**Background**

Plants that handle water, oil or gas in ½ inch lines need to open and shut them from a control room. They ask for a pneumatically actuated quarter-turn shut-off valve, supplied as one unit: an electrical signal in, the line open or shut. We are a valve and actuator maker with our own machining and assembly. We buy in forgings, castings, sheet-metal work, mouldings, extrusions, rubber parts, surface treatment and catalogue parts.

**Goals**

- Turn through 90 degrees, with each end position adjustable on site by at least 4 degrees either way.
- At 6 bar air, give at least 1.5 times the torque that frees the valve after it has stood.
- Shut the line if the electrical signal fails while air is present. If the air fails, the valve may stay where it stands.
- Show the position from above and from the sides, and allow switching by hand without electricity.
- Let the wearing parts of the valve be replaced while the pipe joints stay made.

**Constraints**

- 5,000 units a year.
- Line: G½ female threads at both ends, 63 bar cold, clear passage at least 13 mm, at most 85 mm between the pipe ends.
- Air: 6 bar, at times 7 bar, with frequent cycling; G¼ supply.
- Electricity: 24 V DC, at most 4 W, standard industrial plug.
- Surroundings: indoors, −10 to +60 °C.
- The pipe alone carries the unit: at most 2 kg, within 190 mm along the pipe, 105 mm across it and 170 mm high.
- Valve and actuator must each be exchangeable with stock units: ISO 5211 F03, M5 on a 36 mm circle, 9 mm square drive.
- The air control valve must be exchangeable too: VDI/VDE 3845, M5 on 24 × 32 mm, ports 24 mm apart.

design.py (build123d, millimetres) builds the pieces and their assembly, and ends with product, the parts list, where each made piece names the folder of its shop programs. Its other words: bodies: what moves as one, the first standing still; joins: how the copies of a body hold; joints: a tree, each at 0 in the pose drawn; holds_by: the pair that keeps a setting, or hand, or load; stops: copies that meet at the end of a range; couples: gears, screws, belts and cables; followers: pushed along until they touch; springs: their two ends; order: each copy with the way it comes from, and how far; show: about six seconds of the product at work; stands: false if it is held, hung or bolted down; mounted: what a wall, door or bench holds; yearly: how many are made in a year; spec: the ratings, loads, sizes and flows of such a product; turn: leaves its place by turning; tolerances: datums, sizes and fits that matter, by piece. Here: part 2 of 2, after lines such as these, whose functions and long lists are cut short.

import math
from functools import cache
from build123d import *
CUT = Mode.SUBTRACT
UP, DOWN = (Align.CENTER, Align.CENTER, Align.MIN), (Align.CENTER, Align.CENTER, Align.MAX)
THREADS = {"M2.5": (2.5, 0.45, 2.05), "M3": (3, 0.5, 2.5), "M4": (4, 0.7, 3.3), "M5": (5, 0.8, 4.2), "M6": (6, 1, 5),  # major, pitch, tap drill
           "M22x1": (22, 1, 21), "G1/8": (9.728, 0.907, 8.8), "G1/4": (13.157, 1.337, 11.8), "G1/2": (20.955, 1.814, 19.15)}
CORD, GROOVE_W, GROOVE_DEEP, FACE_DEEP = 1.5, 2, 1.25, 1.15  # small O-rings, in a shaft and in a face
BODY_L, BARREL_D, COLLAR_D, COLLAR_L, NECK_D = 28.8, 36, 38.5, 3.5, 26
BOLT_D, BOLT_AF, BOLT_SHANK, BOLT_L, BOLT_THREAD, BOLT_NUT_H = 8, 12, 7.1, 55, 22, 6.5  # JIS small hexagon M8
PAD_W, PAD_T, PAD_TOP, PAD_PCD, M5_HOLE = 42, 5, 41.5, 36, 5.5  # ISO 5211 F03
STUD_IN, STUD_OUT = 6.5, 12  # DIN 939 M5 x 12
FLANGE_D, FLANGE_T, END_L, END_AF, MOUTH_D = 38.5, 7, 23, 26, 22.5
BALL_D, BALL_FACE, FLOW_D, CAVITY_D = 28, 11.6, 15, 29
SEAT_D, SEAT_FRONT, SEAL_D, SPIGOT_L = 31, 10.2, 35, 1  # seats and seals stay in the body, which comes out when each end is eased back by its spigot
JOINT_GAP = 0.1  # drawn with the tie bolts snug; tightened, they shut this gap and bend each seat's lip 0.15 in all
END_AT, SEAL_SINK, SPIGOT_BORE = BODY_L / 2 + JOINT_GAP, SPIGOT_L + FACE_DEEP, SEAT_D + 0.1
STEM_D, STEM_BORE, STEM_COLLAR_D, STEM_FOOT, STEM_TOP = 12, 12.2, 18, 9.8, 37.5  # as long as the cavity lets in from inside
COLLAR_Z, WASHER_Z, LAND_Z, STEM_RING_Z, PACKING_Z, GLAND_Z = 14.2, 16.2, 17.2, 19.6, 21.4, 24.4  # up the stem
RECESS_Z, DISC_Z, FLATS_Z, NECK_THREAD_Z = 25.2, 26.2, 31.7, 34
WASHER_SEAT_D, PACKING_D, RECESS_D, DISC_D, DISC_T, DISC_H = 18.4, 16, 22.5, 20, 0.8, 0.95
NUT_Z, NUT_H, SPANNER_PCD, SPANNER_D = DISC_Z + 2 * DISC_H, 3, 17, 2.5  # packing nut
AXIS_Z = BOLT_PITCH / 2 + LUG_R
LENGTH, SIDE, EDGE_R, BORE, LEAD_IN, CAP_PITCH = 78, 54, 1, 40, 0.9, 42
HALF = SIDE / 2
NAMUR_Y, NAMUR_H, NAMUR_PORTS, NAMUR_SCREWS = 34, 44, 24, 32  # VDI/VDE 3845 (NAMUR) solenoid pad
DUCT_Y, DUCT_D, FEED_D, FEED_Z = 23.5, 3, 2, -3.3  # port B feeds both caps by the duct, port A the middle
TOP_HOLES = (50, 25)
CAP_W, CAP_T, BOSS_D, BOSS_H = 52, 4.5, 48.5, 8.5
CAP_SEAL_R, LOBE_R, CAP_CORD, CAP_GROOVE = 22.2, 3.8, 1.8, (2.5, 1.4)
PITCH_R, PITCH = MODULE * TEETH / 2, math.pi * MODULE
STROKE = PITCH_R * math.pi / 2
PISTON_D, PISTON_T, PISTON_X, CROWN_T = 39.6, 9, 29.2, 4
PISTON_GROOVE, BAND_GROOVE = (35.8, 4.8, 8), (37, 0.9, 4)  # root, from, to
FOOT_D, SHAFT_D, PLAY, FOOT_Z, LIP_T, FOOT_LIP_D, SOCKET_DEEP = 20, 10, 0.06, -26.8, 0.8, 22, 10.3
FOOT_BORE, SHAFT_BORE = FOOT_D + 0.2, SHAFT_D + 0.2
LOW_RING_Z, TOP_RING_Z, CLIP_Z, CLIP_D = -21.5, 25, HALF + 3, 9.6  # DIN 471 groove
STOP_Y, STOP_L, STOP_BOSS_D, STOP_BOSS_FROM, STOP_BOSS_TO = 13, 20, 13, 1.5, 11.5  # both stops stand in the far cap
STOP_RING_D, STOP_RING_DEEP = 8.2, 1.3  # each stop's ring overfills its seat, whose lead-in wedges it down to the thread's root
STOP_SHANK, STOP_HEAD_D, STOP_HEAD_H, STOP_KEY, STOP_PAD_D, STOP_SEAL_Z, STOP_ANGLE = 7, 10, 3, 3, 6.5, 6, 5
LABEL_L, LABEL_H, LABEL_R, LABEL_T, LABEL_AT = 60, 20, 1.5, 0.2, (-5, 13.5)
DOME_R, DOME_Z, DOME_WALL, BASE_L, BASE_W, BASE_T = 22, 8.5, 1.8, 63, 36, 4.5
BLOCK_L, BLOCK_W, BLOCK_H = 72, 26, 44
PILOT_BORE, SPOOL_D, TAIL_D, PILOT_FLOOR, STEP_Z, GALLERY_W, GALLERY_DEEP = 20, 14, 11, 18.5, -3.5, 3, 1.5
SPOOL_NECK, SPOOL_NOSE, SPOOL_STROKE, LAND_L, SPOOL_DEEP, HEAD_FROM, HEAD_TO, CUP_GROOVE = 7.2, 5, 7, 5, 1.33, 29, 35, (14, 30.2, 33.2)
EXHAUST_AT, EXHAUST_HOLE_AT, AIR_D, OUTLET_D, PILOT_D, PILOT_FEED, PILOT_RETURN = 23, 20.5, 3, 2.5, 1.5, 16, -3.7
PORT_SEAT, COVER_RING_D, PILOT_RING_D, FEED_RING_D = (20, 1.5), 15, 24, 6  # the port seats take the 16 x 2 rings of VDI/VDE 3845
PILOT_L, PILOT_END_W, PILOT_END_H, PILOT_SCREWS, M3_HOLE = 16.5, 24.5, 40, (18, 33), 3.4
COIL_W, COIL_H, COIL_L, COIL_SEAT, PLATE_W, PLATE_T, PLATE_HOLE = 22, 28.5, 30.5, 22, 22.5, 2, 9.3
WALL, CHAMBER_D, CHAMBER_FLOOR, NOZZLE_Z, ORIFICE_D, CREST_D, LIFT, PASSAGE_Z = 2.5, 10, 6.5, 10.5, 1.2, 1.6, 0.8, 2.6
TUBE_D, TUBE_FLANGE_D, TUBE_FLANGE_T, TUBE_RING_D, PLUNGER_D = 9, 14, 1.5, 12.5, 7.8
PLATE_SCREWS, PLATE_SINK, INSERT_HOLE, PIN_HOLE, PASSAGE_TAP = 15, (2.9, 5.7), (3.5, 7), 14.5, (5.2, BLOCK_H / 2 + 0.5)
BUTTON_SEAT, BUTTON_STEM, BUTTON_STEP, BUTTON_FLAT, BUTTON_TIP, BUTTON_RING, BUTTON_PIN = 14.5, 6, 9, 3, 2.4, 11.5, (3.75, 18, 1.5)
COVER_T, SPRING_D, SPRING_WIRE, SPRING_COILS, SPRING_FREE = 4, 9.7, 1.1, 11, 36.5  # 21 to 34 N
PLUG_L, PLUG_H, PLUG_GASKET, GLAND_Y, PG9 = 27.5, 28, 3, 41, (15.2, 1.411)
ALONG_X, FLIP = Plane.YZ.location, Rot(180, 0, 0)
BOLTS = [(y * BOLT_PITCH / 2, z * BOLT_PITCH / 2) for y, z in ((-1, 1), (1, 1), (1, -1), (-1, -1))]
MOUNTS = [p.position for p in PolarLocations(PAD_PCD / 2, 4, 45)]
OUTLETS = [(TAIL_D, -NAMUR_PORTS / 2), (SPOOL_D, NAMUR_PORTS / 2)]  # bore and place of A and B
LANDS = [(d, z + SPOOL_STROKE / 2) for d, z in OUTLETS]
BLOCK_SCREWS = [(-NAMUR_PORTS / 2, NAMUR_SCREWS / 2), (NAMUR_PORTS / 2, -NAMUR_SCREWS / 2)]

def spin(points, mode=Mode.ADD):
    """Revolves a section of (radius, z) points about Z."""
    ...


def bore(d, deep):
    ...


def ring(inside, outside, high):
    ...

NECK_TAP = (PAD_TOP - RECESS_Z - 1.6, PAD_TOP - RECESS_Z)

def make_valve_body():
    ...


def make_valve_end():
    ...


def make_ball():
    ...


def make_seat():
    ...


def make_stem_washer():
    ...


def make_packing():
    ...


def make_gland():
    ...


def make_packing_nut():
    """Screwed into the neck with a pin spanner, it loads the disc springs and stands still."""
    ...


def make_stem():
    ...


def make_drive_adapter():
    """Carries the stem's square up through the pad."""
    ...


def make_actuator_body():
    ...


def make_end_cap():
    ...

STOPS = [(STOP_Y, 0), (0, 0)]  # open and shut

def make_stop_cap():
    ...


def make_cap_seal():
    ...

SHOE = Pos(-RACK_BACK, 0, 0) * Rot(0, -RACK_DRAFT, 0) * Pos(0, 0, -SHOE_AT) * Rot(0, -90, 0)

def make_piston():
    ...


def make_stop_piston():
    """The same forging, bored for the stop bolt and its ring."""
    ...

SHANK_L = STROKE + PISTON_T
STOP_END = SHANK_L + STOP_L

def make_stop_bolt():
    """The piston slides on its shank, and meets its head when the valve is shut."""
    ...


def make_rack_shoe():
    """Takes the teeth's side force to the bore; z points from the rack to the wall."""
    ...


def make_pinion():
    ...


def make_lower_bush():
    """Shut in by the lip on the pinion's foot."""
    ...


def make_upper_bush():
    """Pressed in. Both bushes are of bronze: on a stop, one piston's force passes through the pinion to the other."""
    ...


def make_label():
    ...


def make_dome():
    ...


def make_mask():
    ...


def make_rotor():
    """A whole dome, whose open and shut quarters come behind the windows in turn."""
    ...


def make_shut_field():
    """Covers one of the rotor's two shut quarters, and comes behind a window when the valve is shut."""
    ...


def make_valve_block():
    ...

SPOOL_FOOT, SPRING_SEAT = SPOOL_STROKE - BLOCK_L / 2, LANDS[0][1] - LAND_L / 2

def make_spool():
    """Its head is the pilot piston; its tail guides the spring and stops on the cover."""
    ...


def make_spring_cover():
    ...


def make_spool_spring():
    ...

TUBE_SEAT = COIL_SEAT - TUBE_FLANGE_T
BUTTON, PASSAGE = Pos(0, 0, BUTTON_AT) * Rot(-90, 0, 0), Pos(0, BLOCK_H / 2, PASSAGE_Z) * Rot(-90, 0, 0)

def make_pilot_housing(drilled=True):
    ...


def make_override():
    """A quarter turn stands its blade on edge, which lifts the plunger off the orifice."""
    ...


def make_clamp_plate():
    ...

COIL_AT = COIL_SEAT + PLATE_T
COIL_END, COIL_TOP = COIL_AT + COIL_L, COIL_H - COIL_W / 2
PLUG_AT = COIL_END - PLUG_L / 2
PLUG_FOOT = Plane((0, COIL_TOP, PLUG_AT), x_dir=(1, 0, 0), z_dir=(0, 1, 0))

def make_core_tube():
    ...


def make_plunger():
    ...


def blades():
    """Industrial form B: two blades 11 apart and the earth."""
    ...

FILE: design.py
def make_coil():
    with BuildPart() as coil:
        with Locations((0, (COIL_H - COIL_W) / 2, COIL_AT)):
            Box(COIL_W, COIL_H, COIL_L, align=UP)
        fillet(coil.edges(), 1)
        Cylinder(TUBE_D / 2 + 0.05, COIL_END, align=UP, mode=CUT)
        add(blades())
        with Locations(PLUG_FOOT.location):
            bore(3, 8)
    return coil.part

def make_coil_nut():
    with BuildPart() as nut:
        with Locations((0, 0, COIL_END)):
            Cylinder(10, 10.5, align=UP)
            chamfer(nut.edges().group_by(Axis.Z)[-1], 0.6)
            with Locations((0, 0, 2.5)), PolarLocations(13.2, 8, 22.5):
                Box(8, 6.4, 9, align=UP, mode=CUT)
            Cylinder(4, 9, align=UP, mode=CUT)
            with Locations(Pos(0, 0, 8.5) * Rot(0, 90, 0)):  # vent to the rear
                Cylinder(0.75, 10, align=UP, mode=CUT)
    return nut.part


def make_plug():
    with BuildPart() as plug:
        with BuildSketch(PLUG_FOOT.offset(PLUG_GASKET)):
            RectangleRounded(COIL_W - 0.5, PLUG_L, 2)
        extrude(amount=PLUG_H)
        fillet(plug.edges().group_by(Axis.Y)[-1], 1)
        for lift, grow, high in ((0, -1, PLUG_GASKET), (1, 0.5, 1.2)):  # gasket and its lip
            with BuildSketch(PLUG_FOOT.offset(lift)):
                RectangleRounded(COIL_W - 0.5 + grow, PLUG_L + grow, 2)
            extrude(amount=high)
        with Locations(*[Pos(x, COIL_TOP + PLUG_GASKET + PLUG_H / 2, PLUG_AT) for x in (-COIL_W / 2, COIL_W / 2)]):  # sunk panels
            Box(1.1, PLUG_H - 7, PLUG_L - 6, mode=CUT)
        with Locations(PLUG_FOOT.offset(PLUG_GASKET + PLUG_H).location):
            bore(6.5, 2.6)
            bore(3.1, PLUG_GASKET + PLUG_H)
        with Locations((0, GLAND_Y, COIL_END - 1)):
            Cylinder(PG9[0] / 2 - 0.4, 14, align=UP)
            for z, long in ((3, 1), (5, 1), (7, 7)):
                with Locations((0, 0, z)):
                    Cylinder(PG9[0] / 2, long, align=UP)
            Cylinder(4, 14, align=UP, mode=CUT)  # cable entry
        add(blades(), mode=CUT)
    return plug.part


def make_gland_nut():
    with BuildPart() as nut:
        with BuildSketch():
            RegularPolygon(9.5, 6, major_radius=False, rotation=90)
        extrude(amount=18)
        spin([(0, 0), (9.5, 0), (11, 0.8), (11, 10), (10, 11.5), (6.5, 16.5), (0, 16.5)], Mode.INTERSECT)
        with Locations((0, 0, 9)), PolarLocations(9.5, 6), GridLocations(0, 2, 1, 5):  # grip
            Box(1, 0.8, 4, align=UP, mode=CUT)
        Cylinder(PG9[0] / 2, 8, align=UP, mode=CUT)
        Hole(4)
    return nut.part


def make_silencer():
    with BuildPart() as silencer:
        with BuildSketch():
            RegularPolygon(6, 6, major_radius=False)
        extrude(amount=4)
        spin([(0, -6), (THREADS["G1/8"][0] / 2, -6), (THREADS["G1/8"][0] / 2, 4), (5.4, 4), (4.2, 17.5), (3.4, 18.5), (0, 18.5)])
        with Locations((0, 0, -6)):
            Cylinder(2.5, 22, align=UP, mode=CUT)
    return silencer.part


def o_ring(inside, cord=CORD):
    return Torus((inside + cord) / 2, cord / 2)


@cache
def socket_screw(d, long):
    with BuildPart() as screw:
        Cylinder(d * 0.85, d, align=UP)
        chamfer(screw.edges().group_by(Axis.Z)[-1], 0.45)
        Cylinder(d / 2, long, align=DOWN)
        with BuildSketch(Plane.XY.offset(d)):
            RegularPolygon(0.4 * d, 6, major_radius=False)
        extrude(amount=-0.55 * d, mode=CUT)
    return screw.part


@cache
def pan_screw(d, long, head, high):
    with BuildPart() as screw:
        Cylinder(head / 2, high, align=UP)
        fillet(screw.edges().group_by(Axis.Z)[-1], 0.6 * high)
        Cylinder(d / 2, long, align=DOWN)
        with Locations((0, 0, high)), PolarLocations(0, 2, 0, 180):
            Box(head / 2, d / 5, high / 2, align=DOWN, mode=CUT)
    return screw.part


def countersunk_screw(d, long):
    with BuildPart() as screw:
        spin([(0, 0), (1.12 * d, 0), (d / 2, -0.62 * d), (d / 2, -long), (0, -long)])
    return screw.part


@cache
def hexagon(flats, high, hole=0, shank=None):
    with BuildPart() as head:
        with BuildSketch():
            RegularPolygon(flats / 2, 6, major_radius=False)
        extrude(amount=high)
        spin([(0, 0), (flats / 2, 0), (0.6 * flats, 0.06 * flats), (0.6 * flats, high - 0.06 * flats), (flats / 2, high), (0, high)], Mode.INTERSECT)
        if shank:
            Cylinder(shank[0] / 2, shank[1], align=DOWN)
        else:
            Hole(hole / 2)
    return head.part


def set_screw(d, long):
    with BuildPart() as screw:
        Cylinder(d / 2, long, align=DOWN)
        chamfer(screw.edges().group_by(Axis.Z)[0], d / 10)
        with BuildSketch():
            RegularPolygon(d / 4, 6, major_radius=False)
        extrude(amount=-d / 2, mode=CUT)
    return screw.part


@cache
def split_ring(inside, outside, high):
    with BuildPart() as piece:
        add(ring(inside, outside, high))
        with Locations(Pos(outside / 2, 0, high / 2) * Rot(30, 0, 0)):
            Box(outside - inside + 1, 0.5, 4 * high, mode=CUT)
    return piece.part


@cache
def make_tie_bolt():
    with BuildPart() as bolt:
        add(hexagon(BOLT_AF, 5.5, shank=(BOLT_SHANK, BOLT_L)))
        with Locations((0, 0, -BOLT_L)):
            Cylinder(BOLT_D / 2, BOLT_THREAD, align=UP)
        chamfer(bolt.edges().group_by(Axis.Z)[0], 0.4)
    return bolt.part


def make_insert():
    with BuildPart() as insert:
        Cylinder(INSERT_HOLE[0] / 2, 5, align=DOWN)
        Hole(1.25)
    return insert.part


def make_disc_spring():
    with BuildPart() as disc:
        spin([(DISC_D / 2, 0), (DISC_D / 2, DISC_T), (STEM_BORE / 2, DISC_H), (STEM_BORE / 2, DISC_H - DISC_T)])
    return disc.part


def make_cup_seal():
    """Drawn with its lips unbent."""
    inside, outside = CUP_GROOVE[0] / 2, PILOT_BORE / 2
    with BuildPart() as seal:
        spin([(inside + 0.1, 0), (outside - 0.2, 0), (outside + 0.2, 2.3), (outside - 0.5, 2.3), (outside - 1.2, 1), (inside + 1.2, 1), (inside + 0.5, 2.3), (inside - 0.2, 2.3)])
    return seal.part


def make_circlip():
    with BuildPart() as clip:
        with BuildSketch():
            with Locations((0, 0.35)):
                Circle(CLIP_D / 2 + 1.45)
            with Locations((0, -6)):
                RectangleRounded(8.4, 3.6, 1)
                with GridLocations(5.4, 0, 2, 1):
                    Circle(0.75, mode=CUT)
                Rectangle(2.4, 6, mode=CUT)
            Circle(CLIP_D / 2, mode=CUT)
        extrude(amount=1)
    return clip.part


VALVE = Pos(0, 0, AXIS_Z)
ACTUATOR = VALVE * Pos(0, 0, PAD_TOP + HALF)
TOP = ACTUATOR * Pos(0, 0, HALF)
SOLENOID = ACTUATOR * Pos(0, NAMUR_Y + BLOCK_W / 2, 0) * ALONG_X
PILOT = SOLENOID * Pos(0, 0, BLOCK_L / 2)
COVER = SOLENOID * Rot(0, 180, 0) * Pos(0, 0, BLOCK_L / 2)

if __name__ == "__main__":
    sides = [VALVE * Rot(0, 0, turn) * ALONG_X for turn in (0, 180)]
    heads = [sides[0] * Pos(*at, END_AT + FLANGE_T) for at in BOLTS]
    tails = [at * Pos(0, 0, -2 * (END_AT + FLANGE_T)) * FLIP for at in heads]
    mounts = [VALVE * Pos(at.X, at.Y, PAD_TOP - PAD_T) * FLIP for at in MOUNTS[::2]]  # two studs on a diagonal
    caps = [ACTUATOR * Rot(0, turn, 0) * ALONG_X * Pos(0, 0, LENGTH / 2) for turn in (0, 180)]
    pistons = [ACTUATOR * Rot(0, 0, turn) * ALONG_X * Pos(0, 0, PISTON_X) for turn in (0, 180)]
    stops = [caps[1] * Pos(*at, STOP_BOSS_TO) for at in STOPS]
    backs = [SOLENOID * Pos(BLOCK_W / 2, y, z) * Rot(0, 90, 0) for z, y in BLOCK_SCREWS]
    corners = GridLocations(*PILOT_SCREWS, 2, 2).locations
    plate_holes = GridLocations(PLATE_SCREWS, PLATE_SCREWS, 2, 2).locations
    assembly = Compound(children=[
        VALVE * make_valve_body(),  # Valve body
        *[at * Pos(0, 0, END_AT) * make_valve_end() for at in sides],  # Valve end
        sides[0] * make_ball(),  # Ball
        *[at * make_seat() for at in sides],  # Seat
        *[at * Pos(0, 0, END_AT - SPIGOT_L - (FACE_DEEP + JOINT_GAP) / 2) * o_ring(SEAT_D) for at in sides],  # Body seal
        *[at * Rot(0, 0, turn) * make_tie_bolt() for at, turn in zip(heads, (15, 0, 0, 30))],  # Tie bolt
        *[at * split_ring(8.1, 12.7, 2) for at in tails],  # Tie washer
        *[at * Pos(0, 0, 2) * hexagon(BOLT_AF, BOLT_NUT_H, BOLT_D) for at in tails],  # Tie nut
        VALVE * make_stem(),  # Stem
        VALVE * Pos(0, 0, WASHER_Z) * make_stem_washer(),  # Stem washer
        VALVE * Pos(0, 0, STEM_RING_Z) * o_ring(9.5),  # Stem ring
        VALVE * Pos(0, 0, PACKING_Z) * make_packing(),  # Packing
        VALVE * Pos(0, 0, GLAND_Z) * make_gland(),  # Gland
        *[VALVE * Pos(0, 0, DISC_Z + DISC_H) * turn * make_disc_spring() for turn in (FLIP, Rot())],  # Disc spring

        VALVE * Pos(0, 0, NUT_Z) * make_packing_nut(),  # Packing nut
        VALVE * make_drive_adapter(),  # Drive adapter
        *[at * Pos(0, 0, -PAD_T - STUD_IN) * Cylinder(2.5, STUD_IN + STUD_OUT, align=UP) for at in mounts],  # Mounting stud
        *[at * split_ring(5.1, 9.2, 1.2) for at in mounts],  # Mounting washer
        *[at * Pos(0, 0, 1.2) * Rot(0, 0, 45) * hexagon(8, 4.7, 5) for at in mounts],  # Mounting nut
        ACTUATOR * make_actuator_body(),  # Actuator body
        ACTUATOR * Pos(LABEL_AT[0], -HALF, LABEL_AT[1]) * Rot(90, 0, 0) * make_label(),  # Label
        caps[0] * make_end_cap(),  # End cap
        caps[1] * make_stop_cap(),  # Stop cap
        *[at * Pos(0, 0, CAP_GROOVE[1] / 2) * make_cap_seal() for at in caps],  # Cap seal
        *[at * Pos(0, 0, CAP_T) * hole * socket_screw(5, 14) for at in caps for hole in GridLocations(CAP_PITCH, CAP_PITCH, 2, 2)],  # Cap screw
        pistons[0] * make_piston(),  # Piston
        pistons[1] * make_stop_piston(),  # Stop piston
        *[at * Pos(0, 0, sum(PISTON_GROOVE[1:]) / 2) * o_ring(35.5, 2.5) for at in pistons],  # Piston ring
        *[at * Pos(0, 0, BAND_GROOVE[1] + 0.05) * split_ring(BAND_GROOVE[0], BORE - 0.06, 3) for at in pistons],  # Guide band

        *[at * SHOE * make_rack_shoe() for at in pistons],  # Rack shoe
        ACTUATOR * make_pinion(),  # Pinion
        ACTUATOR * make_upper_bush(),  # Upper bush
        ACTUATOR * Pos(0, 0, FOOT_Z + LIP_T) * make_lower_bush(),  # Lower bush
        ACTUATOR * Pos(0, 0, TOP_RING_Z) * o_ring(7.5),  # Upper pinion ring
        ACTUATOR * Pos(0, 0, LOW_RING_Z) * o_ring(17.5),  # Lower pinion ring
        TOP * ring(10.5, 20, 2),  # Thrust washer
        TOP * Pos(0, 0, 2) * ring(10, 16, 1),  # Shim ring
        ACTUATOR * Pos(0, 0, CLIP_Z + 0.1) * make_circlip(),  # Circlip
        pistons[1] * Pos(-STOP_Y, 0, PISTON_T + STOP_L) * set_screw(6, STOP_L),  # Stop screw
        pistons[1] * Pos(0, 0, -STROKE) * make_stop_bolt(),  # Stop bolt
        pistons[1] * Pos(0, 0, STOP_SEAL_Z) * o_ring(STOP_SHANK),  # Bolt ring
        *[at * Pos(0, 0, -STOP_RING_DEEP / 2) * o_ring(5, 1.8) for at in stops],  # Stop ring
        *[at * ring(6.4, 12, 1.6) for at in stops],  # Stop washer
        *[at * Pos(0, 0, 1.6) * Rot(0, 0, 30) * hexagon(10, 3, 6) for at in stops],  # Stop nut
        TOP * make_rotor(),  # Rotor
        *[TOP * Rot(0, 0, turn) * make_shut_field() for turn in (0, 180)],  # Shut field
        TOP * make_mask(),  # Mask
        TOP * make_dome(),  # Dome
        *[TOP * Pos(0, 0, BASE_T) * hole * pan_screw(4, 10, 8, 3.1) for hole in GridLocations(*TOP_HOLES, 2, 2)],  # Dome screw
        SOLENOID * make_valve_block(),  # Valve block
        *[SOLENOID * Pos((PORT_SEAT[1] - BLOCK_W) / 2, 0, z) * Rot(0, 90, 0) * o_ring(16, 2) for _, z in OUTLETS],  # Port ring
        *[at * split_ring(5.1, 9.2, 1.2) for at in backs],  # Block washer
        *[at * Pos(0, 0, 1.2) * socket_screw(5, 35) for at in backs],  # Block screw
        *[SOLENOID * Pos(0, -BLOCK_H / 2, z) * Rot(90, 0, 0) * make_silencer() for z in (-EXHAUST_AT, EXHAUST_AT)],  # Silencer
        SOLENOID * make_spool(),  # Spool
        SOLENOID * Pos(0, 0, LANDS[0][1]) * o_ring(8),  # Tail ring
        SOLENOID * Pos(0, 0, LANDS[1][1]) * o_ring(11),  # Spool ring
        SOLENOID * Pos(0, 0, CUP_GROOVE[1]) * make_cup_seal(),  # Cup seal
        SOLENOID * Pos(0, 0, -BLOCK_L / 2) * make_spool_spring(),  # Spool spring
        COVER * Pos(0, 0, -FACE_DEEP / 2) * o_ring(12),  # Cover ring
        COVER * make_spring_cover(),  # Spring cover
        *[COVER * Pos(0, 0, COVER_T) * hole * pan_screw(3, 10, 5.6, 2.4) for hole in corners],  # Cover screw
        PILOT * Pos(0, 0, -FACE_DEEP / 2) * o_ring(21),  # Pilot ring
        PILOT * Pos(0, PILOT_FEED, -FACE_DEEP / 2) * o_ring(3),  # Feed ring
        PILOT * make_pilot_housing(),  # Pilot housing
        PILOT * PASSAGE * Pos(0, 0, -0.4) * set_screw(2.5, 4),  # Passage plug
        *[PILOT * Pos(0, 0, COIL_SEAT) * hole * make_insert() for hole in plate_holes],  # Plate insert
        *[PILOT * Pos(0, 0, PILOT_L) * hole * pan_screw(3, 22, 5.6, 2.4) for hole in corners],  # Pilot screw
        PILOT * BUTTON * make_override(),  # Override
        PILOT * BUTTON * Pos(0, 0, BUTTON_RING) * o_ring(4.5, 1),  # Override ring
        PILOT * Pos(*BUTTON_PIN[:2], 0) * Cylinder(BUTTON_PIN[2] / 2, 14, align=UP),  # Override pin
        PILOT * Pos(0, 0, TUBE_SEAT - FACE_DEEP / 2) * o_ring(9.5),  # Tube ring
        PILOT * make_core_tube(),  # Core tube
        PILOT * make_plunger(),  # Plunger
        PILOT * Pos(0, 0, COIL_SEAT) * make_clamp_plate(),  # Clamp plate
        *[PILOT * Pos(0, 0, COIL_AT - 0.05) * hole * countersunk_screw(2.5, 8) for hole in plate_holes],  # Plate screw
        PILOT * make_coil(),  # Coil
        PILOT * make_coil_nut(),  # Coil nut
        PILOT * make_plug(),  # Plug
        PILOT * PLUG_FOOT.location * Pos(0, 0, PLUG_GASKET + PLUG_H - 2.6) * pan_screw(3, 35, 5.6, 2.4),  # Plug screw
        PILOT * Pos(0, GLAND_Y, COIL_END + 6.5) * make_gland_nut(),  # Gland nut
    ])


def copies(name, count):
    return [f"{name}-{k + 1}" for k in range(count)]


def put(names, way, travel, **more):
    return {"put": [n if n[-1].isdigit() or n[0] == "@" else n + "-1" for n in ([names] if isinstance(names, str) else names)], "from": way, "travel": travel, **more}


def made(name, material, finish, **more):
    return {name: {"folder": name.lower().replace(" ", "_"), "material": material, "finish": finish, **more}}


def bought(name, what, material="stainless steel 304", finish="stainless steel", **more):
    return {name: {"bought": what, "material": material, "finish": finish, **more}}


def nitrile(name, size):
    return bought(name, "ORING " + size, "rubber NBR", "black rubber")


def thread(male, d, pitch, start, end):
    return [{"male": male, "d": d, "pitch": pitch, "from": start, "to": end}]


def spot(frame, *at):
    return tuple((frame * Pos(*at)).position)


def stop_setting(end, k):
    """With its nut slack, a stop moves the ball's end place 5 degrees either way."""
    pitch = THREADS["M6"][1]
    screwed = {"type": "screw", "at": spot(ACTUATOR, -LENGTH / 2 - STOP_BOSS_TO, *STOPS[k - 1]), "axis": LEFT, "pitch": pitch}
    turn = math.ceil(360 * STROKE * STOP_ANGLE / 90 / pitch)
    return [{**screwed, "name": f"set {end}", "on": "frame", "moves": f"{end} screw", "range": [-turn, turn], "after": {"turn": -45, f"unlock {end}": 360},
             "holds_by": [f"Stop nut-{k}", f"Stop washer-{k}"]},
            {**screwed, "name": f"unlock {end}", "on": f"{end} screw", "moves": f"{end} nut", "range": [0, 360]}]  # both can be screwed on past their range


def air(start, end, shift):
    return {"of": "air", "bar": AIR_BAR, "in": start, "out": end, "open": {"shift": shift}, "shut": {"shift": SPOOL_STROKE - shift}, "bore": FEED_D}


RIGHT, LEFT, BACK, FRONT, ABOVE, BELOW = (1, 0, 0), (-1, 0, 0), (0, 1, 0), (0, -1, 0), (0, 0, 1), (0, 0, -1)
WORKING_BAR, AIR_BAR, LINE_BAR = 6, 10, 63
THRUST = math.pi * BORE ** 2 / 40  # newtons on each piston for each bar
QUARTER = {"at": (0, 0, AXIS_Z), "axis": ABOVE, "angle": -90}
SUPPLY = spot(SOLENOID, 0, 2 - BLOCK_H / 2, 0)
ARMATURE = "solenoid armature 3/2, tube 9 mm, with 3 N plunger spring, rubber seat and sprung vent seal"
CONNECTOR = "valve connector EN 175301-803 form B industrial, with gasket and PG9 cable entry"

product = {
    "name": "Pneumatic actuated ball valve",
    "yearly": 5000,
    "pieces": {
        **made("Valve body", "stainless steel 316", "stainless steel",  # this and the ends are cast in CF8M
               threads=thread(False, *THREADS["M22x1"][:2], (0, 0, NECK_THREAD_Z), (0, 0, PAD_TOP - NECK_TAP[0]))),
        **made("Valve end", "stainless steel 316", "stainless steel"),
        **made("Ball", "stainless steel 316", "stainless steel"),
        **made("Seat", "PTFE GF15", "white plastic"),  # with 15% glass
        **made("Stem", "stainless steel 2205", "stainless steel"),  # duplex, as is the adapter
        **made("Stem washer", "PTFE", "white plastic"),
        **made("Packing", "PTFE", "white plastic"),
        **made("Gland", "stainless steel 304", "stainless steel"),
        **made("Packing nut", "stainless steel 304", "stainless steel", threads=thread(True, *THREADS["M22x1"][:2], (0, 0, 0), (0, 0, NUT_H))),
        **made("Drive adapter", "stainless steel 2205", "stainless steel"),
        **made("Actuator body", "aluminium 6063-T6", "#c4141c anodised aluminium"),
        **made("Label", "PET", "white plastic"),
        **made("End cap", "aluminium A380", "black paint"),
        **made("Stop cap", "aluminium A380", "black paint",
               threads=[t for at in STOPS for t in thread(False, *THREADS["M6"][:2], (*at, STOP_BOSS_TO - STOP_RING_DEEP), (*at, STOP_BOSS_FROM))]),
        **made("Cap seal", "rubber NBR", "black rubber"),
        **made("Piston", "aluminium 7075-T6", "aluminium"),
        **made("Stop piston", "aluminium 7075-T6", "aluminium"),
        **made("Stop bolt", "stainless steel 304", "stainless steel", threads=thread(True, *THREADS["M6"][:2], (0, 0, STOP_END), (0, 0, SHANK_L + 1.5))),
        **made("Rack shoe", "acetal (POM)", "white plastic"),
        **made("Pinion", "alloy steel 42CrMo4", "nickel"),  # from quenched and tempered bar
        **made("Upper bush", "phosphor bronze", "bronze"),
        **made("Lower bush", "phosphor bronze", "bronze"),
        **made("Rotor", "ABS", "#f5dc0a plastic"),
        **made("Shut field", "PET", "#e8201c plastic"),
        **made("Mask", "PC", "black plastic"),
        **made("Dome", "PC", "clear"),
        **made("Valve block", "aluminium 6061-T6", "#18181a anodised aluminium"),
        **made("Spool", "aluminium 6061-T6", "aluminium"),
        **made("Spool spring", "stainless spring steel 301", "stainless steel"),
        **made("Spring cover", "PA6-GF30", "black plastic"),
        **made("Pilot housing", "PA6-GF30", "black plastic"),
        **made("Override", "acetal (POM)", "#e8201c plastic"),
        **made("Clamp plate", "stainless steel 430", "stainless steel"),
        **bought("Body seal", "ORING 31x1.5", "rubber FKM", "black rubber"),
        **bought("Stem ring", "ORING 9.5x1.5", "rubber FKM", "black rubber"),
        **bought("Tie bolt", "small hexagon bolt M8 x 55, JIS B 1180, A2-70", grams=24, threads=thread(True, BOLT_D, 1.25, (0, 0, BOLT_THREAD - BOLT_L), (0, 0, -BOLT_L))),
        **bought("Tie washer", "spring lock washer M8, DIN 7980, 8.1 x 12.7 x 2", grams=1.1),
        **bought("Tie nut", "small hexagon nut M8, JIS B 1181, A2-70", grams=4, threads=thread(False, BOLT_D, 1.25, (0, 0, 0), (0, 0, BOLT_NUT_H))),
        **bought("Disc spring", "valve stem disc spring 20 x 12.2 x 0.8, free height 1.3", "stainless spring steel 301", grams=1.2),  # drawn pressed to about 690 N
        **bought("Mounting stud", "stud M5 x 12, DIN 939, A2-70", grams=2.4, threads=thread(True, *THREADS["M5"][:2], (0, 0, 0), (0, 0, STUD_IN + STUD_OUT))),
        **bought("Mounting washer", "spring lock washer M5, DIN 127 B, 5.1 x 9.2 x 1.2", grams=0.36),
        **bought("Mounting nut", "ISO4032 M5"),
        **bought("Cap screw", "ISO4762 M5x14"),
        **nitrile("Piston ring", "35.5x2.5"),
        **bought("Guide band", "split piston guide ring 40 x 37 x 3", "PTFE", "dark grey plastic", grams=1.1, flexible=True),
        **nitrile("Upper pinion ring", "7.5x1.5"),
        **nitrile("Lower pinion ring", "17.5x1.5"),
        **bought("Thrust washer", "NYLON M10", "PA6", "white plastic"),
        **bought("Shim ring", "shim ring 10 x 16 x 1, DIN 988", grams=0.96),
        **bought("Circlip", "shaft circlip DIN 471 10 x 1, groove 9.6 x 1.1", "stainless spring steel 301", grams=0.43),
        **bought("Stop screw", "ISO4026 M6x20"),
        **nitrile("Bolt ring", "7x1.5"),
        **nitrile("Stop ring", "5x1.8"),
        **bought("Stop washer", "ISO7089 M6"),
        **bought("Stop nut", "ISO4035 M6"),
        **bought("Dome screw", "ISO7045 M4x10"),
        **nitrile("Port ring", "16x2"),
        **bought("Block washer", "spring lock washer M5, DIN 127 B, 5.1 x 9.2 x 1.2", grams=0.36),
        **bought("Block screw", "ISO4762 M5x35"),
        **bought("Silencer", "sintered bronze exhaust silencer G1/8", "brass", "brass", grams=9, threads=thread(True, *THREADS["G1/8"][:2], (0, 0, 0), (0, 0, -6))),  # its porous cone is drawn solid
        **nitrile("Tail ring", "8x1.5"),
        **nitrile("Spool ring", "11x1.5"),
        **bought("Cup seal", "pneumatic piston U-cup 20 x 14 x 2.3", "rubber NBR", "black rubber", grams=0.3),
        **nitrile("Cover ring", "12x1.5"),
        **nitrile("Pilot ring", "21x1.5"),
        **nitrile("Feed ring", "3x1.5"),
        **bought("Passage plug", "ISO4026 M2.5x4"),
        **bought("Plate insert", "INSERT M2.5x5", "brass", "brass"),
        **bought("Cover screw", "ISO7045 M3x10"),
        **bought("Pilot screw", "ISO7045 M3x22"),
        **nitrile("Override ring", "4.5x1"),
        **bought("Override pin", "ISO2338 1.5x14"),
        **nitrile("Tube ring", "9.5x1.5"),
        **bought("Core tube", ARMATURE, grams=14, threads=thread(True, 8, 0.75, (0, 0, COIL_END + 8), (0, 0, COIL_END - 1))),
        **bought("Plunger", ARMATURE, "stainless steel 430", grams=9),
        **bought("Plate screw", "ISO10642 M2.5x8"),
        **bought("Coil", "solenoid coil 22 mm, 24 V DC 3 W, form B blades", "PA6 over copper", "black plastic", grams=55,
                 threads=thread(False, 3, 0.5, (0, COIL_TOP, PLUG_AT), (0, COIL_TOP - 8, PLUG_AT))),
        **bought("Coil nut", "coil nut M8 x 0.75", "PA6", "black plastic", grams=3, threads=thread(False, 8, 0.75, (0, 0, COIL_END), (0, 0, COIL_END + 9))),
        **bought("Plug", CONNECTOR, "PA6", "black plastic", grams=18, threads=thread(True, *PG9, (0, GLAND_Y, COIL_END + 6), (0, GLAND_Y, COIL_END + 13))),
        **bought("Plug screw", "ISO7045 M3x35"),
        **bought("Gland nut", "cable gland nut PG9", "PA6", "black plastic", grams=3, threads=thread(False, *PG9, (0, 0, 0), (0, 0, 8))),
    },
    "bodies": {
        "frame": [],
        "shaft": [n + "-1" for n in ("Pinion", "Upper pinion ring", "Lower pinion ring", "Circlip", "Shim ring", "Rotor", "Drive adapter", "Stem", "Stem ring", "Ball")] + copies("Shut field", 2),
        "right piston": ["Piston-1", "Piston ring-1", "Guide band-1", "Rack shoe-1"],
        "left piston": ["Stop piston-1", "Piston ring-2", "Guide band-2", "Rack shoe-2", "Bolt ring-1"],
        "spool": ["Spool-1", "Tail ring-1", "Spool ring-1", "Cup seal-1"],
        "override": ["Override-1", "Override ring-1"],
        "plunger": ["Plunger-1"],
        "open screw": ["Stop screw-1"], "open nut": ["Stop nut-1"], "shut screw": ["Stop bolt-1"], "shut nut": ["Stop nut-2"],
    },
    "joins": [["Label-1", "Actuator body-1", "glue"], ["Mask-1", "Dome-1", "glue"], *[[name, "Rotor-1", "glue"] for name in copies("Shut field", 2)], ["Circlip-1", "Pinion-1", "snap"], ["Upper bush-1", "Actuator body-1", "press"],
              ["Passage plug-1", "Pilot housing-1", "glue"], *[[name, "Pilot housing-1", "press"] for name in copies("Plate insert", 4)]],
    "joints": [
        {"name": "turn", "type": "hinge", "on": "frame", "moves": "shaft", "at": spot(ACTUATOR, 0, 0, 0), "axis": ABOVE, "range": [-90, 0],  # as set; the pistons have room for -95 to 5
         "holds_by": ["Seat-1", "Ball-1"]},
        {"name": "right stroke", "type": "slide", "on": "frame", "moves": "right piston", "at": spot(ACTUATOR, PISTON_X, 0, 0), "axis": RIGHT, "range": [-STROKE, 0]},
        {"name": "left stroke", "type": "slide", "on": "frame", "moves": "left piston", "at": spot(ACTUATOR, -PISTON_X, 0, 0), "axis": LEFT, "range": [-STROKE, 0]},
        {"name": "shift", "type": "slide", "on": "frame", "moves": "spool", "at": spot(SOLENOID, 0, 0, 0), "axis": LEFT, "range": [0, SPOOL_STROKE]},
        {"name": "override", "type": "hinge", "on": "frame", "moves": "override", "at": spot(PILOT * BUTTON, 0, 0, BUTTON_RING), "axis": ABOVE, "range": [0, 90],
         "holds_by": ["Override ring-1", "Pilot housing-1"]},
        {"name": "lift", "type": "slide", "on": "frame", "moves": "plunger", "at": spot(PILOT, 0, 0, COIL_SEAT), "axis": RIGHT, "range": [0, LIFT]},
        *stop_setting("open", 1), *stop_setting("shut", 2),
    ],
    "stops": [{"joint": "turn", "at": 0, "between": ["Stop piston-1", "Stop screw-1"]}, {"joint": "turn", "at": -90, "between": ["Stop piston-1", "Stop bolt-1"]},
              {"joint": "shift", "at": 0, "between": ["Spool-1", "Pilot housing-1"]}, {"joint": "shift", "at": SPOOL_STROKE, "between": ["Spool-1", "Spring cover-1"]},
              *[{"joint": "override", "at": at, "between": ["Override-1", "Override pin-1"]} for at in (0, 90)]],
    # Air drives the pistons and they turn the pinion; the link is written from the pinion
    "couples": [{"follows": f"{side} stroke", "drive": "turn", "ratio": STROKE / 90, "between": [piston, "Pinion-1"]} for piston, side in (("Piston-1", "right"), ("Stop piston-1", "left"))],
    "followers": [{"joint": "lift", "between": ["Plunger-1", "Override-1"], "toward": -1}],
    "springs": [{"copy": "Spool spring-1", "from": ["frame", spot(COVER, 0, 0, 0)], "to": ["spool", spot(SOLENOID, 0, 0, SPRING_SEAT)]}],
    "order": [
        # Screws and nuts are turned in, and rings are stretched over their shafts, along the straight ways given
        {"put": ["Valve body-1"]},
        {"group": "stem", "steps": [{"put": ["Stem-1"]}, put("Stem washer", ABOVE, 25), put("Stem ring", ABOVE, 22)]},
        {"put": ["@stem"], "turn": QUARTER, "path": [(0, 0, -23.9), (30, 0, 0)]},
        *[put(name, ABOVE, 25) for name in ("Packing", "Gland", "Disc spring-1", "Disc spring-2", "Packing nut")],

        {"put": ["Ball-1"], "turn": QUARTER, "path": [(32, 0, 0)]},  # slides onto the tang at shut, and is turned open with the stem
        *[put(f"{name}-{k}", way, 15) for k, way in ((1, RIGHT), (2, LEFT)) for name in ("Seat", "Body seal", "Valve end")],
        put(copies("Tie bolt", 4), RIGHT, 60), put(copies("Tie washer", 4), LEFT, 15), put(copies("Tie nut", 4), LEFT, 15), put("Drive adapter", ABOVE, 12),
        {"group": "actuator", "steps": [
            {"put": ["Actuator body-1"]}, put("Upper bush", BELOW, 55),
            {"group": "pinion", "steps": [{"put": ["Pinion-1"]}, put("Lower bush", ABOVE, 70), put("Lower pinion ring", ABOVE, 66), put("Upper pinion ring", ABOVE, 20)]},
            put("@pinion", BELOW, 75), put("Thrust washer", ABOVE, 20), put("Shim ring", ABOVE, 20), put("Circlip", ABOVE, 15),
            {"group": "piston 1", "steps": [{"put": ["Piston-1"]}, put("Guide band-1", RIGHT, 18), put("Piston ring-1", RIGHT, 12), put("Rack shoe-1", FRONT, 8)]},
            {"group": "piston 2", "steps": [{"put": ["Stop piston-1"]}, put("Guide band-2", LEFT, 18), put("Piston ring-2", LEFT, 12), put("Rack shoe-2", BACK, 8),
                                            put("Bolt ring", LEFT, 6), put("Stop bolt", RIGHT, 65)]},
            # Both pistons are pushed in together, turning the pinion, and the stop bolt is run into its cap with a key
            *[step for k, way, cap in ((1, RIGHT, "End cap"), (2, LEFT, "Stop cap")) for step in (
                put(f"@piston {k}", way, 50), put(f"Cap seal-{k}", way, 25), put(cap, way, 25), put(copies("Cap screw", 8)[4 * k - 4:4 * k], way, 16))],
            put("Stop screw", LEFT, 16), *[put(copies(name, 2), LEFT, 12) for name in ("Stop ring", "Stop washer", "Stop nut")],
            put(copies("Mounting stud", 2), BELOW, 8), put("Label", FRONT, 5)]},
        put("@actuator", ABOVE, 15),
        *[{"put": [f"Mounting {name}-{k + 1}"], "path": [(0, 0, -drop), (2 * at.X, 0, 0)]} for name, drop in (("washer", 7.1), ("nut", 5.9)) for k, at in enumerate(MOUNTS[::2])],
        {"group": "rotor", "steps": [{"put": ["Rotor-1"]}, put(copies("Shut field", 2), ABOVE, 25)]}, put("@rotor", ABOVE, 15),
        {"group": "dome", "steps": [{"put": ["Dome-1"]}, put("Mask", BELOW, 32)]}, put("@dome", ABOVE, 30), put(copies("Dome screw", 4), ABOVE, 12),

        {"group": "solenoid valve", "steps": [
            {"put": ["Valve block-1"]},
            {"group": "spool", "steps": [{"put": ["Spool-1"]}, put("Cup seal", RIGHT, 8), put("Spool ring", LEFT, 48), put("Tail ring", LEFT, 24)]},
            put("@spool", RIGHT, 68),
            {"group": "pilot", "steps": [
                {"put": ["Pilot housing-1"]}, put("Passage plug", ABOVE, 5), put(copies("Plate insert", 4), RIGHT, 8),
                {"group": "override", "steps": [{"put": ["Override-1"]}, put("Override ring", BELOW, 12)]},
                put("@override", ABOVE, 22), put("Override pin", LEFT, 16), put("Tube ring", RIGHT, 5), put(["Core tube", "Plunger"], RIGHT, 15),
                put("Clamp plate", RIGHT, 45), put(copies("Plate screw", 4), RIGHT, 10)]},
            put(["Pilot ring", "Feed ring"], RIGHT, 5), put("@pilot", RIGHT, 10), put(copies("Pilot screw", 4), RIGHT, 24),
            put("Spool spring", LEFT, 28), put("Cover ring", LEFT, 5), put("Spring cover", LEFT, 15), put(copies("Cover screw", 4), LEFT, 12),
            put("Coil", RIGHT, 42), put("Coil nut", RIGHT, 10), put("Plug", ABOVE, 12), put("Gland nut", RIGHT, 10), put("Plug screw", ABOVE, 38),
            put(copies("Silencer", 2), BELOW, 8), put(copies("Port ring", 2), FRONT, 5)]},
        put("@solenoid valve", BACK, 15), put(copies("Block washer", 2), BACK, 5), put(copies("Block screw", 2), BACK, 38),
    ],
    "show": [{"move": {"turn": -90}, "seconds": 1.5}, {"move": {"override": 90}, "seconds": 0.6}, {"move": {"shift": SPOOL_STROKE}, "seconds": 0.3},
             {"move": {"turn": 0}, "seconds": 1.5}, {"move": {"override": 0}, "seconds": 0.6}, {"move": {"shift": 0}, "seconds": 0.3}, {"move": {"turn": -90}, "seconds": 1.5}],
    "spec": {
        "size": [172, 93, 150], "grams": 1690, "volts": 24, "watts": 3, "celsius": [-20, 80],
        "mates": [["Valve end-1", "G1/2"], ["Valve end-2", "G1/2"], ["Valve block-1", "G1/4"], ["Valve body-1", "PCD 36"]],
        # The drive is given as the torque of both pistons at the pinion, against 1.5 times the ball's breakaway torque
        "work": [{"drive": "turn", "by": "fluid", "out": "turn", "travel": 90, "newtons": 7500, "rated": round(2 * WORKING_BAR * THRUST * PITCH_R)}],
        "loads": [{"in": "Actuator body-1", "bar": AIR_BAR}, {"in": "Valve block-1", "bar": AIR_BAR}, {"in": "Valve body-1", "bar": LINE_BAR}, {"joint": "right stroke", "newtons": round(AIR_BAR * THRUST)}],
        "flows": [
            {"of": "water", "bar": LINE_BAR, "in": spot(VALVE, END_AT + END_L - 2, 0, 0), "out": spot(VALVE, 2 - END_AT - END_L, 0, 0), "open": {"turn": 0}, "shut": {"turn": -90}, "bore": FLOW_D},
            *[flow for side, fed in ((-1, SPOOL_STROKE), (1, 0)) for flow in (  # ports A and B, each fed and exhausted
                air(SUPPLY, spot(ACTUATOR, side * NAMUR_PORTS / 2, NAMUR_Y - 3, 0), fed),
                air(spot(ACTUATOR, side * NAMUR_PORTS / 2, NAMUR_Y - 3, 0), spot(SOLENOID, 0, -BLOCK_H / 2 + 7, side * EXHAUST_AT), SPOOL_STROKE - fed))]],
    },
    "tolerances": {
        "Actuator body": {"general": "ISO 2768-mK", "datums": [(0, NAMUR_H / 2, -HALF), (LENGTH / 2, -HALF + 3, 0)],
                          "features": [{"at": (LENGTH / 4, -BORE / 2, 0), "size": "H8", "ra": 0.8}, {"at": (FOOT_BORE / 2, 0, LOW_RING_Z), "size": "H8", "ra": 0.8}]},
        "Valve block": {"general": "ISO 2768-mK", "datums": [(-BLOCK_W / 2, BLOCK_H / 4, 0), (0, -BLOCK_H / 4, -BLOCK_L / 2)],
                        "features": [{"at": (d / 2, 0, z), "size": "H8", "ra": 0.8} for d, z in (*LANDS, (PILOT_BORE, HEAD_FROM))]},
        # With the ball gauged to 0.02 either way, these two hold the bend of each seat's lip within 0.07 of its 0.15
        "Valve body": {"general": "ISO 2768-mK", "datums": [(BODY_L / 2, 0, -COLLAR_D / 2 + 1), (SEAT_FRONT + 1, 0, -SEAT_D / 2)],
                       "features": [{"at": (-BODY_L / 2, 0, -COLLAR_D / 2 + 1), "place": 0.04}]},
        "Seat": {"general": "ISO 2768-fH", "datums": [(SEAT_D / 2 - 1, 0, END_AT)], "features": [{"at": (SEAT_D / 2 - 1, 0, SEAT_FRONT), "place": 0.03}]},
    },
    "stands": False,
    "mounted": copies("Valve end", 2),
}
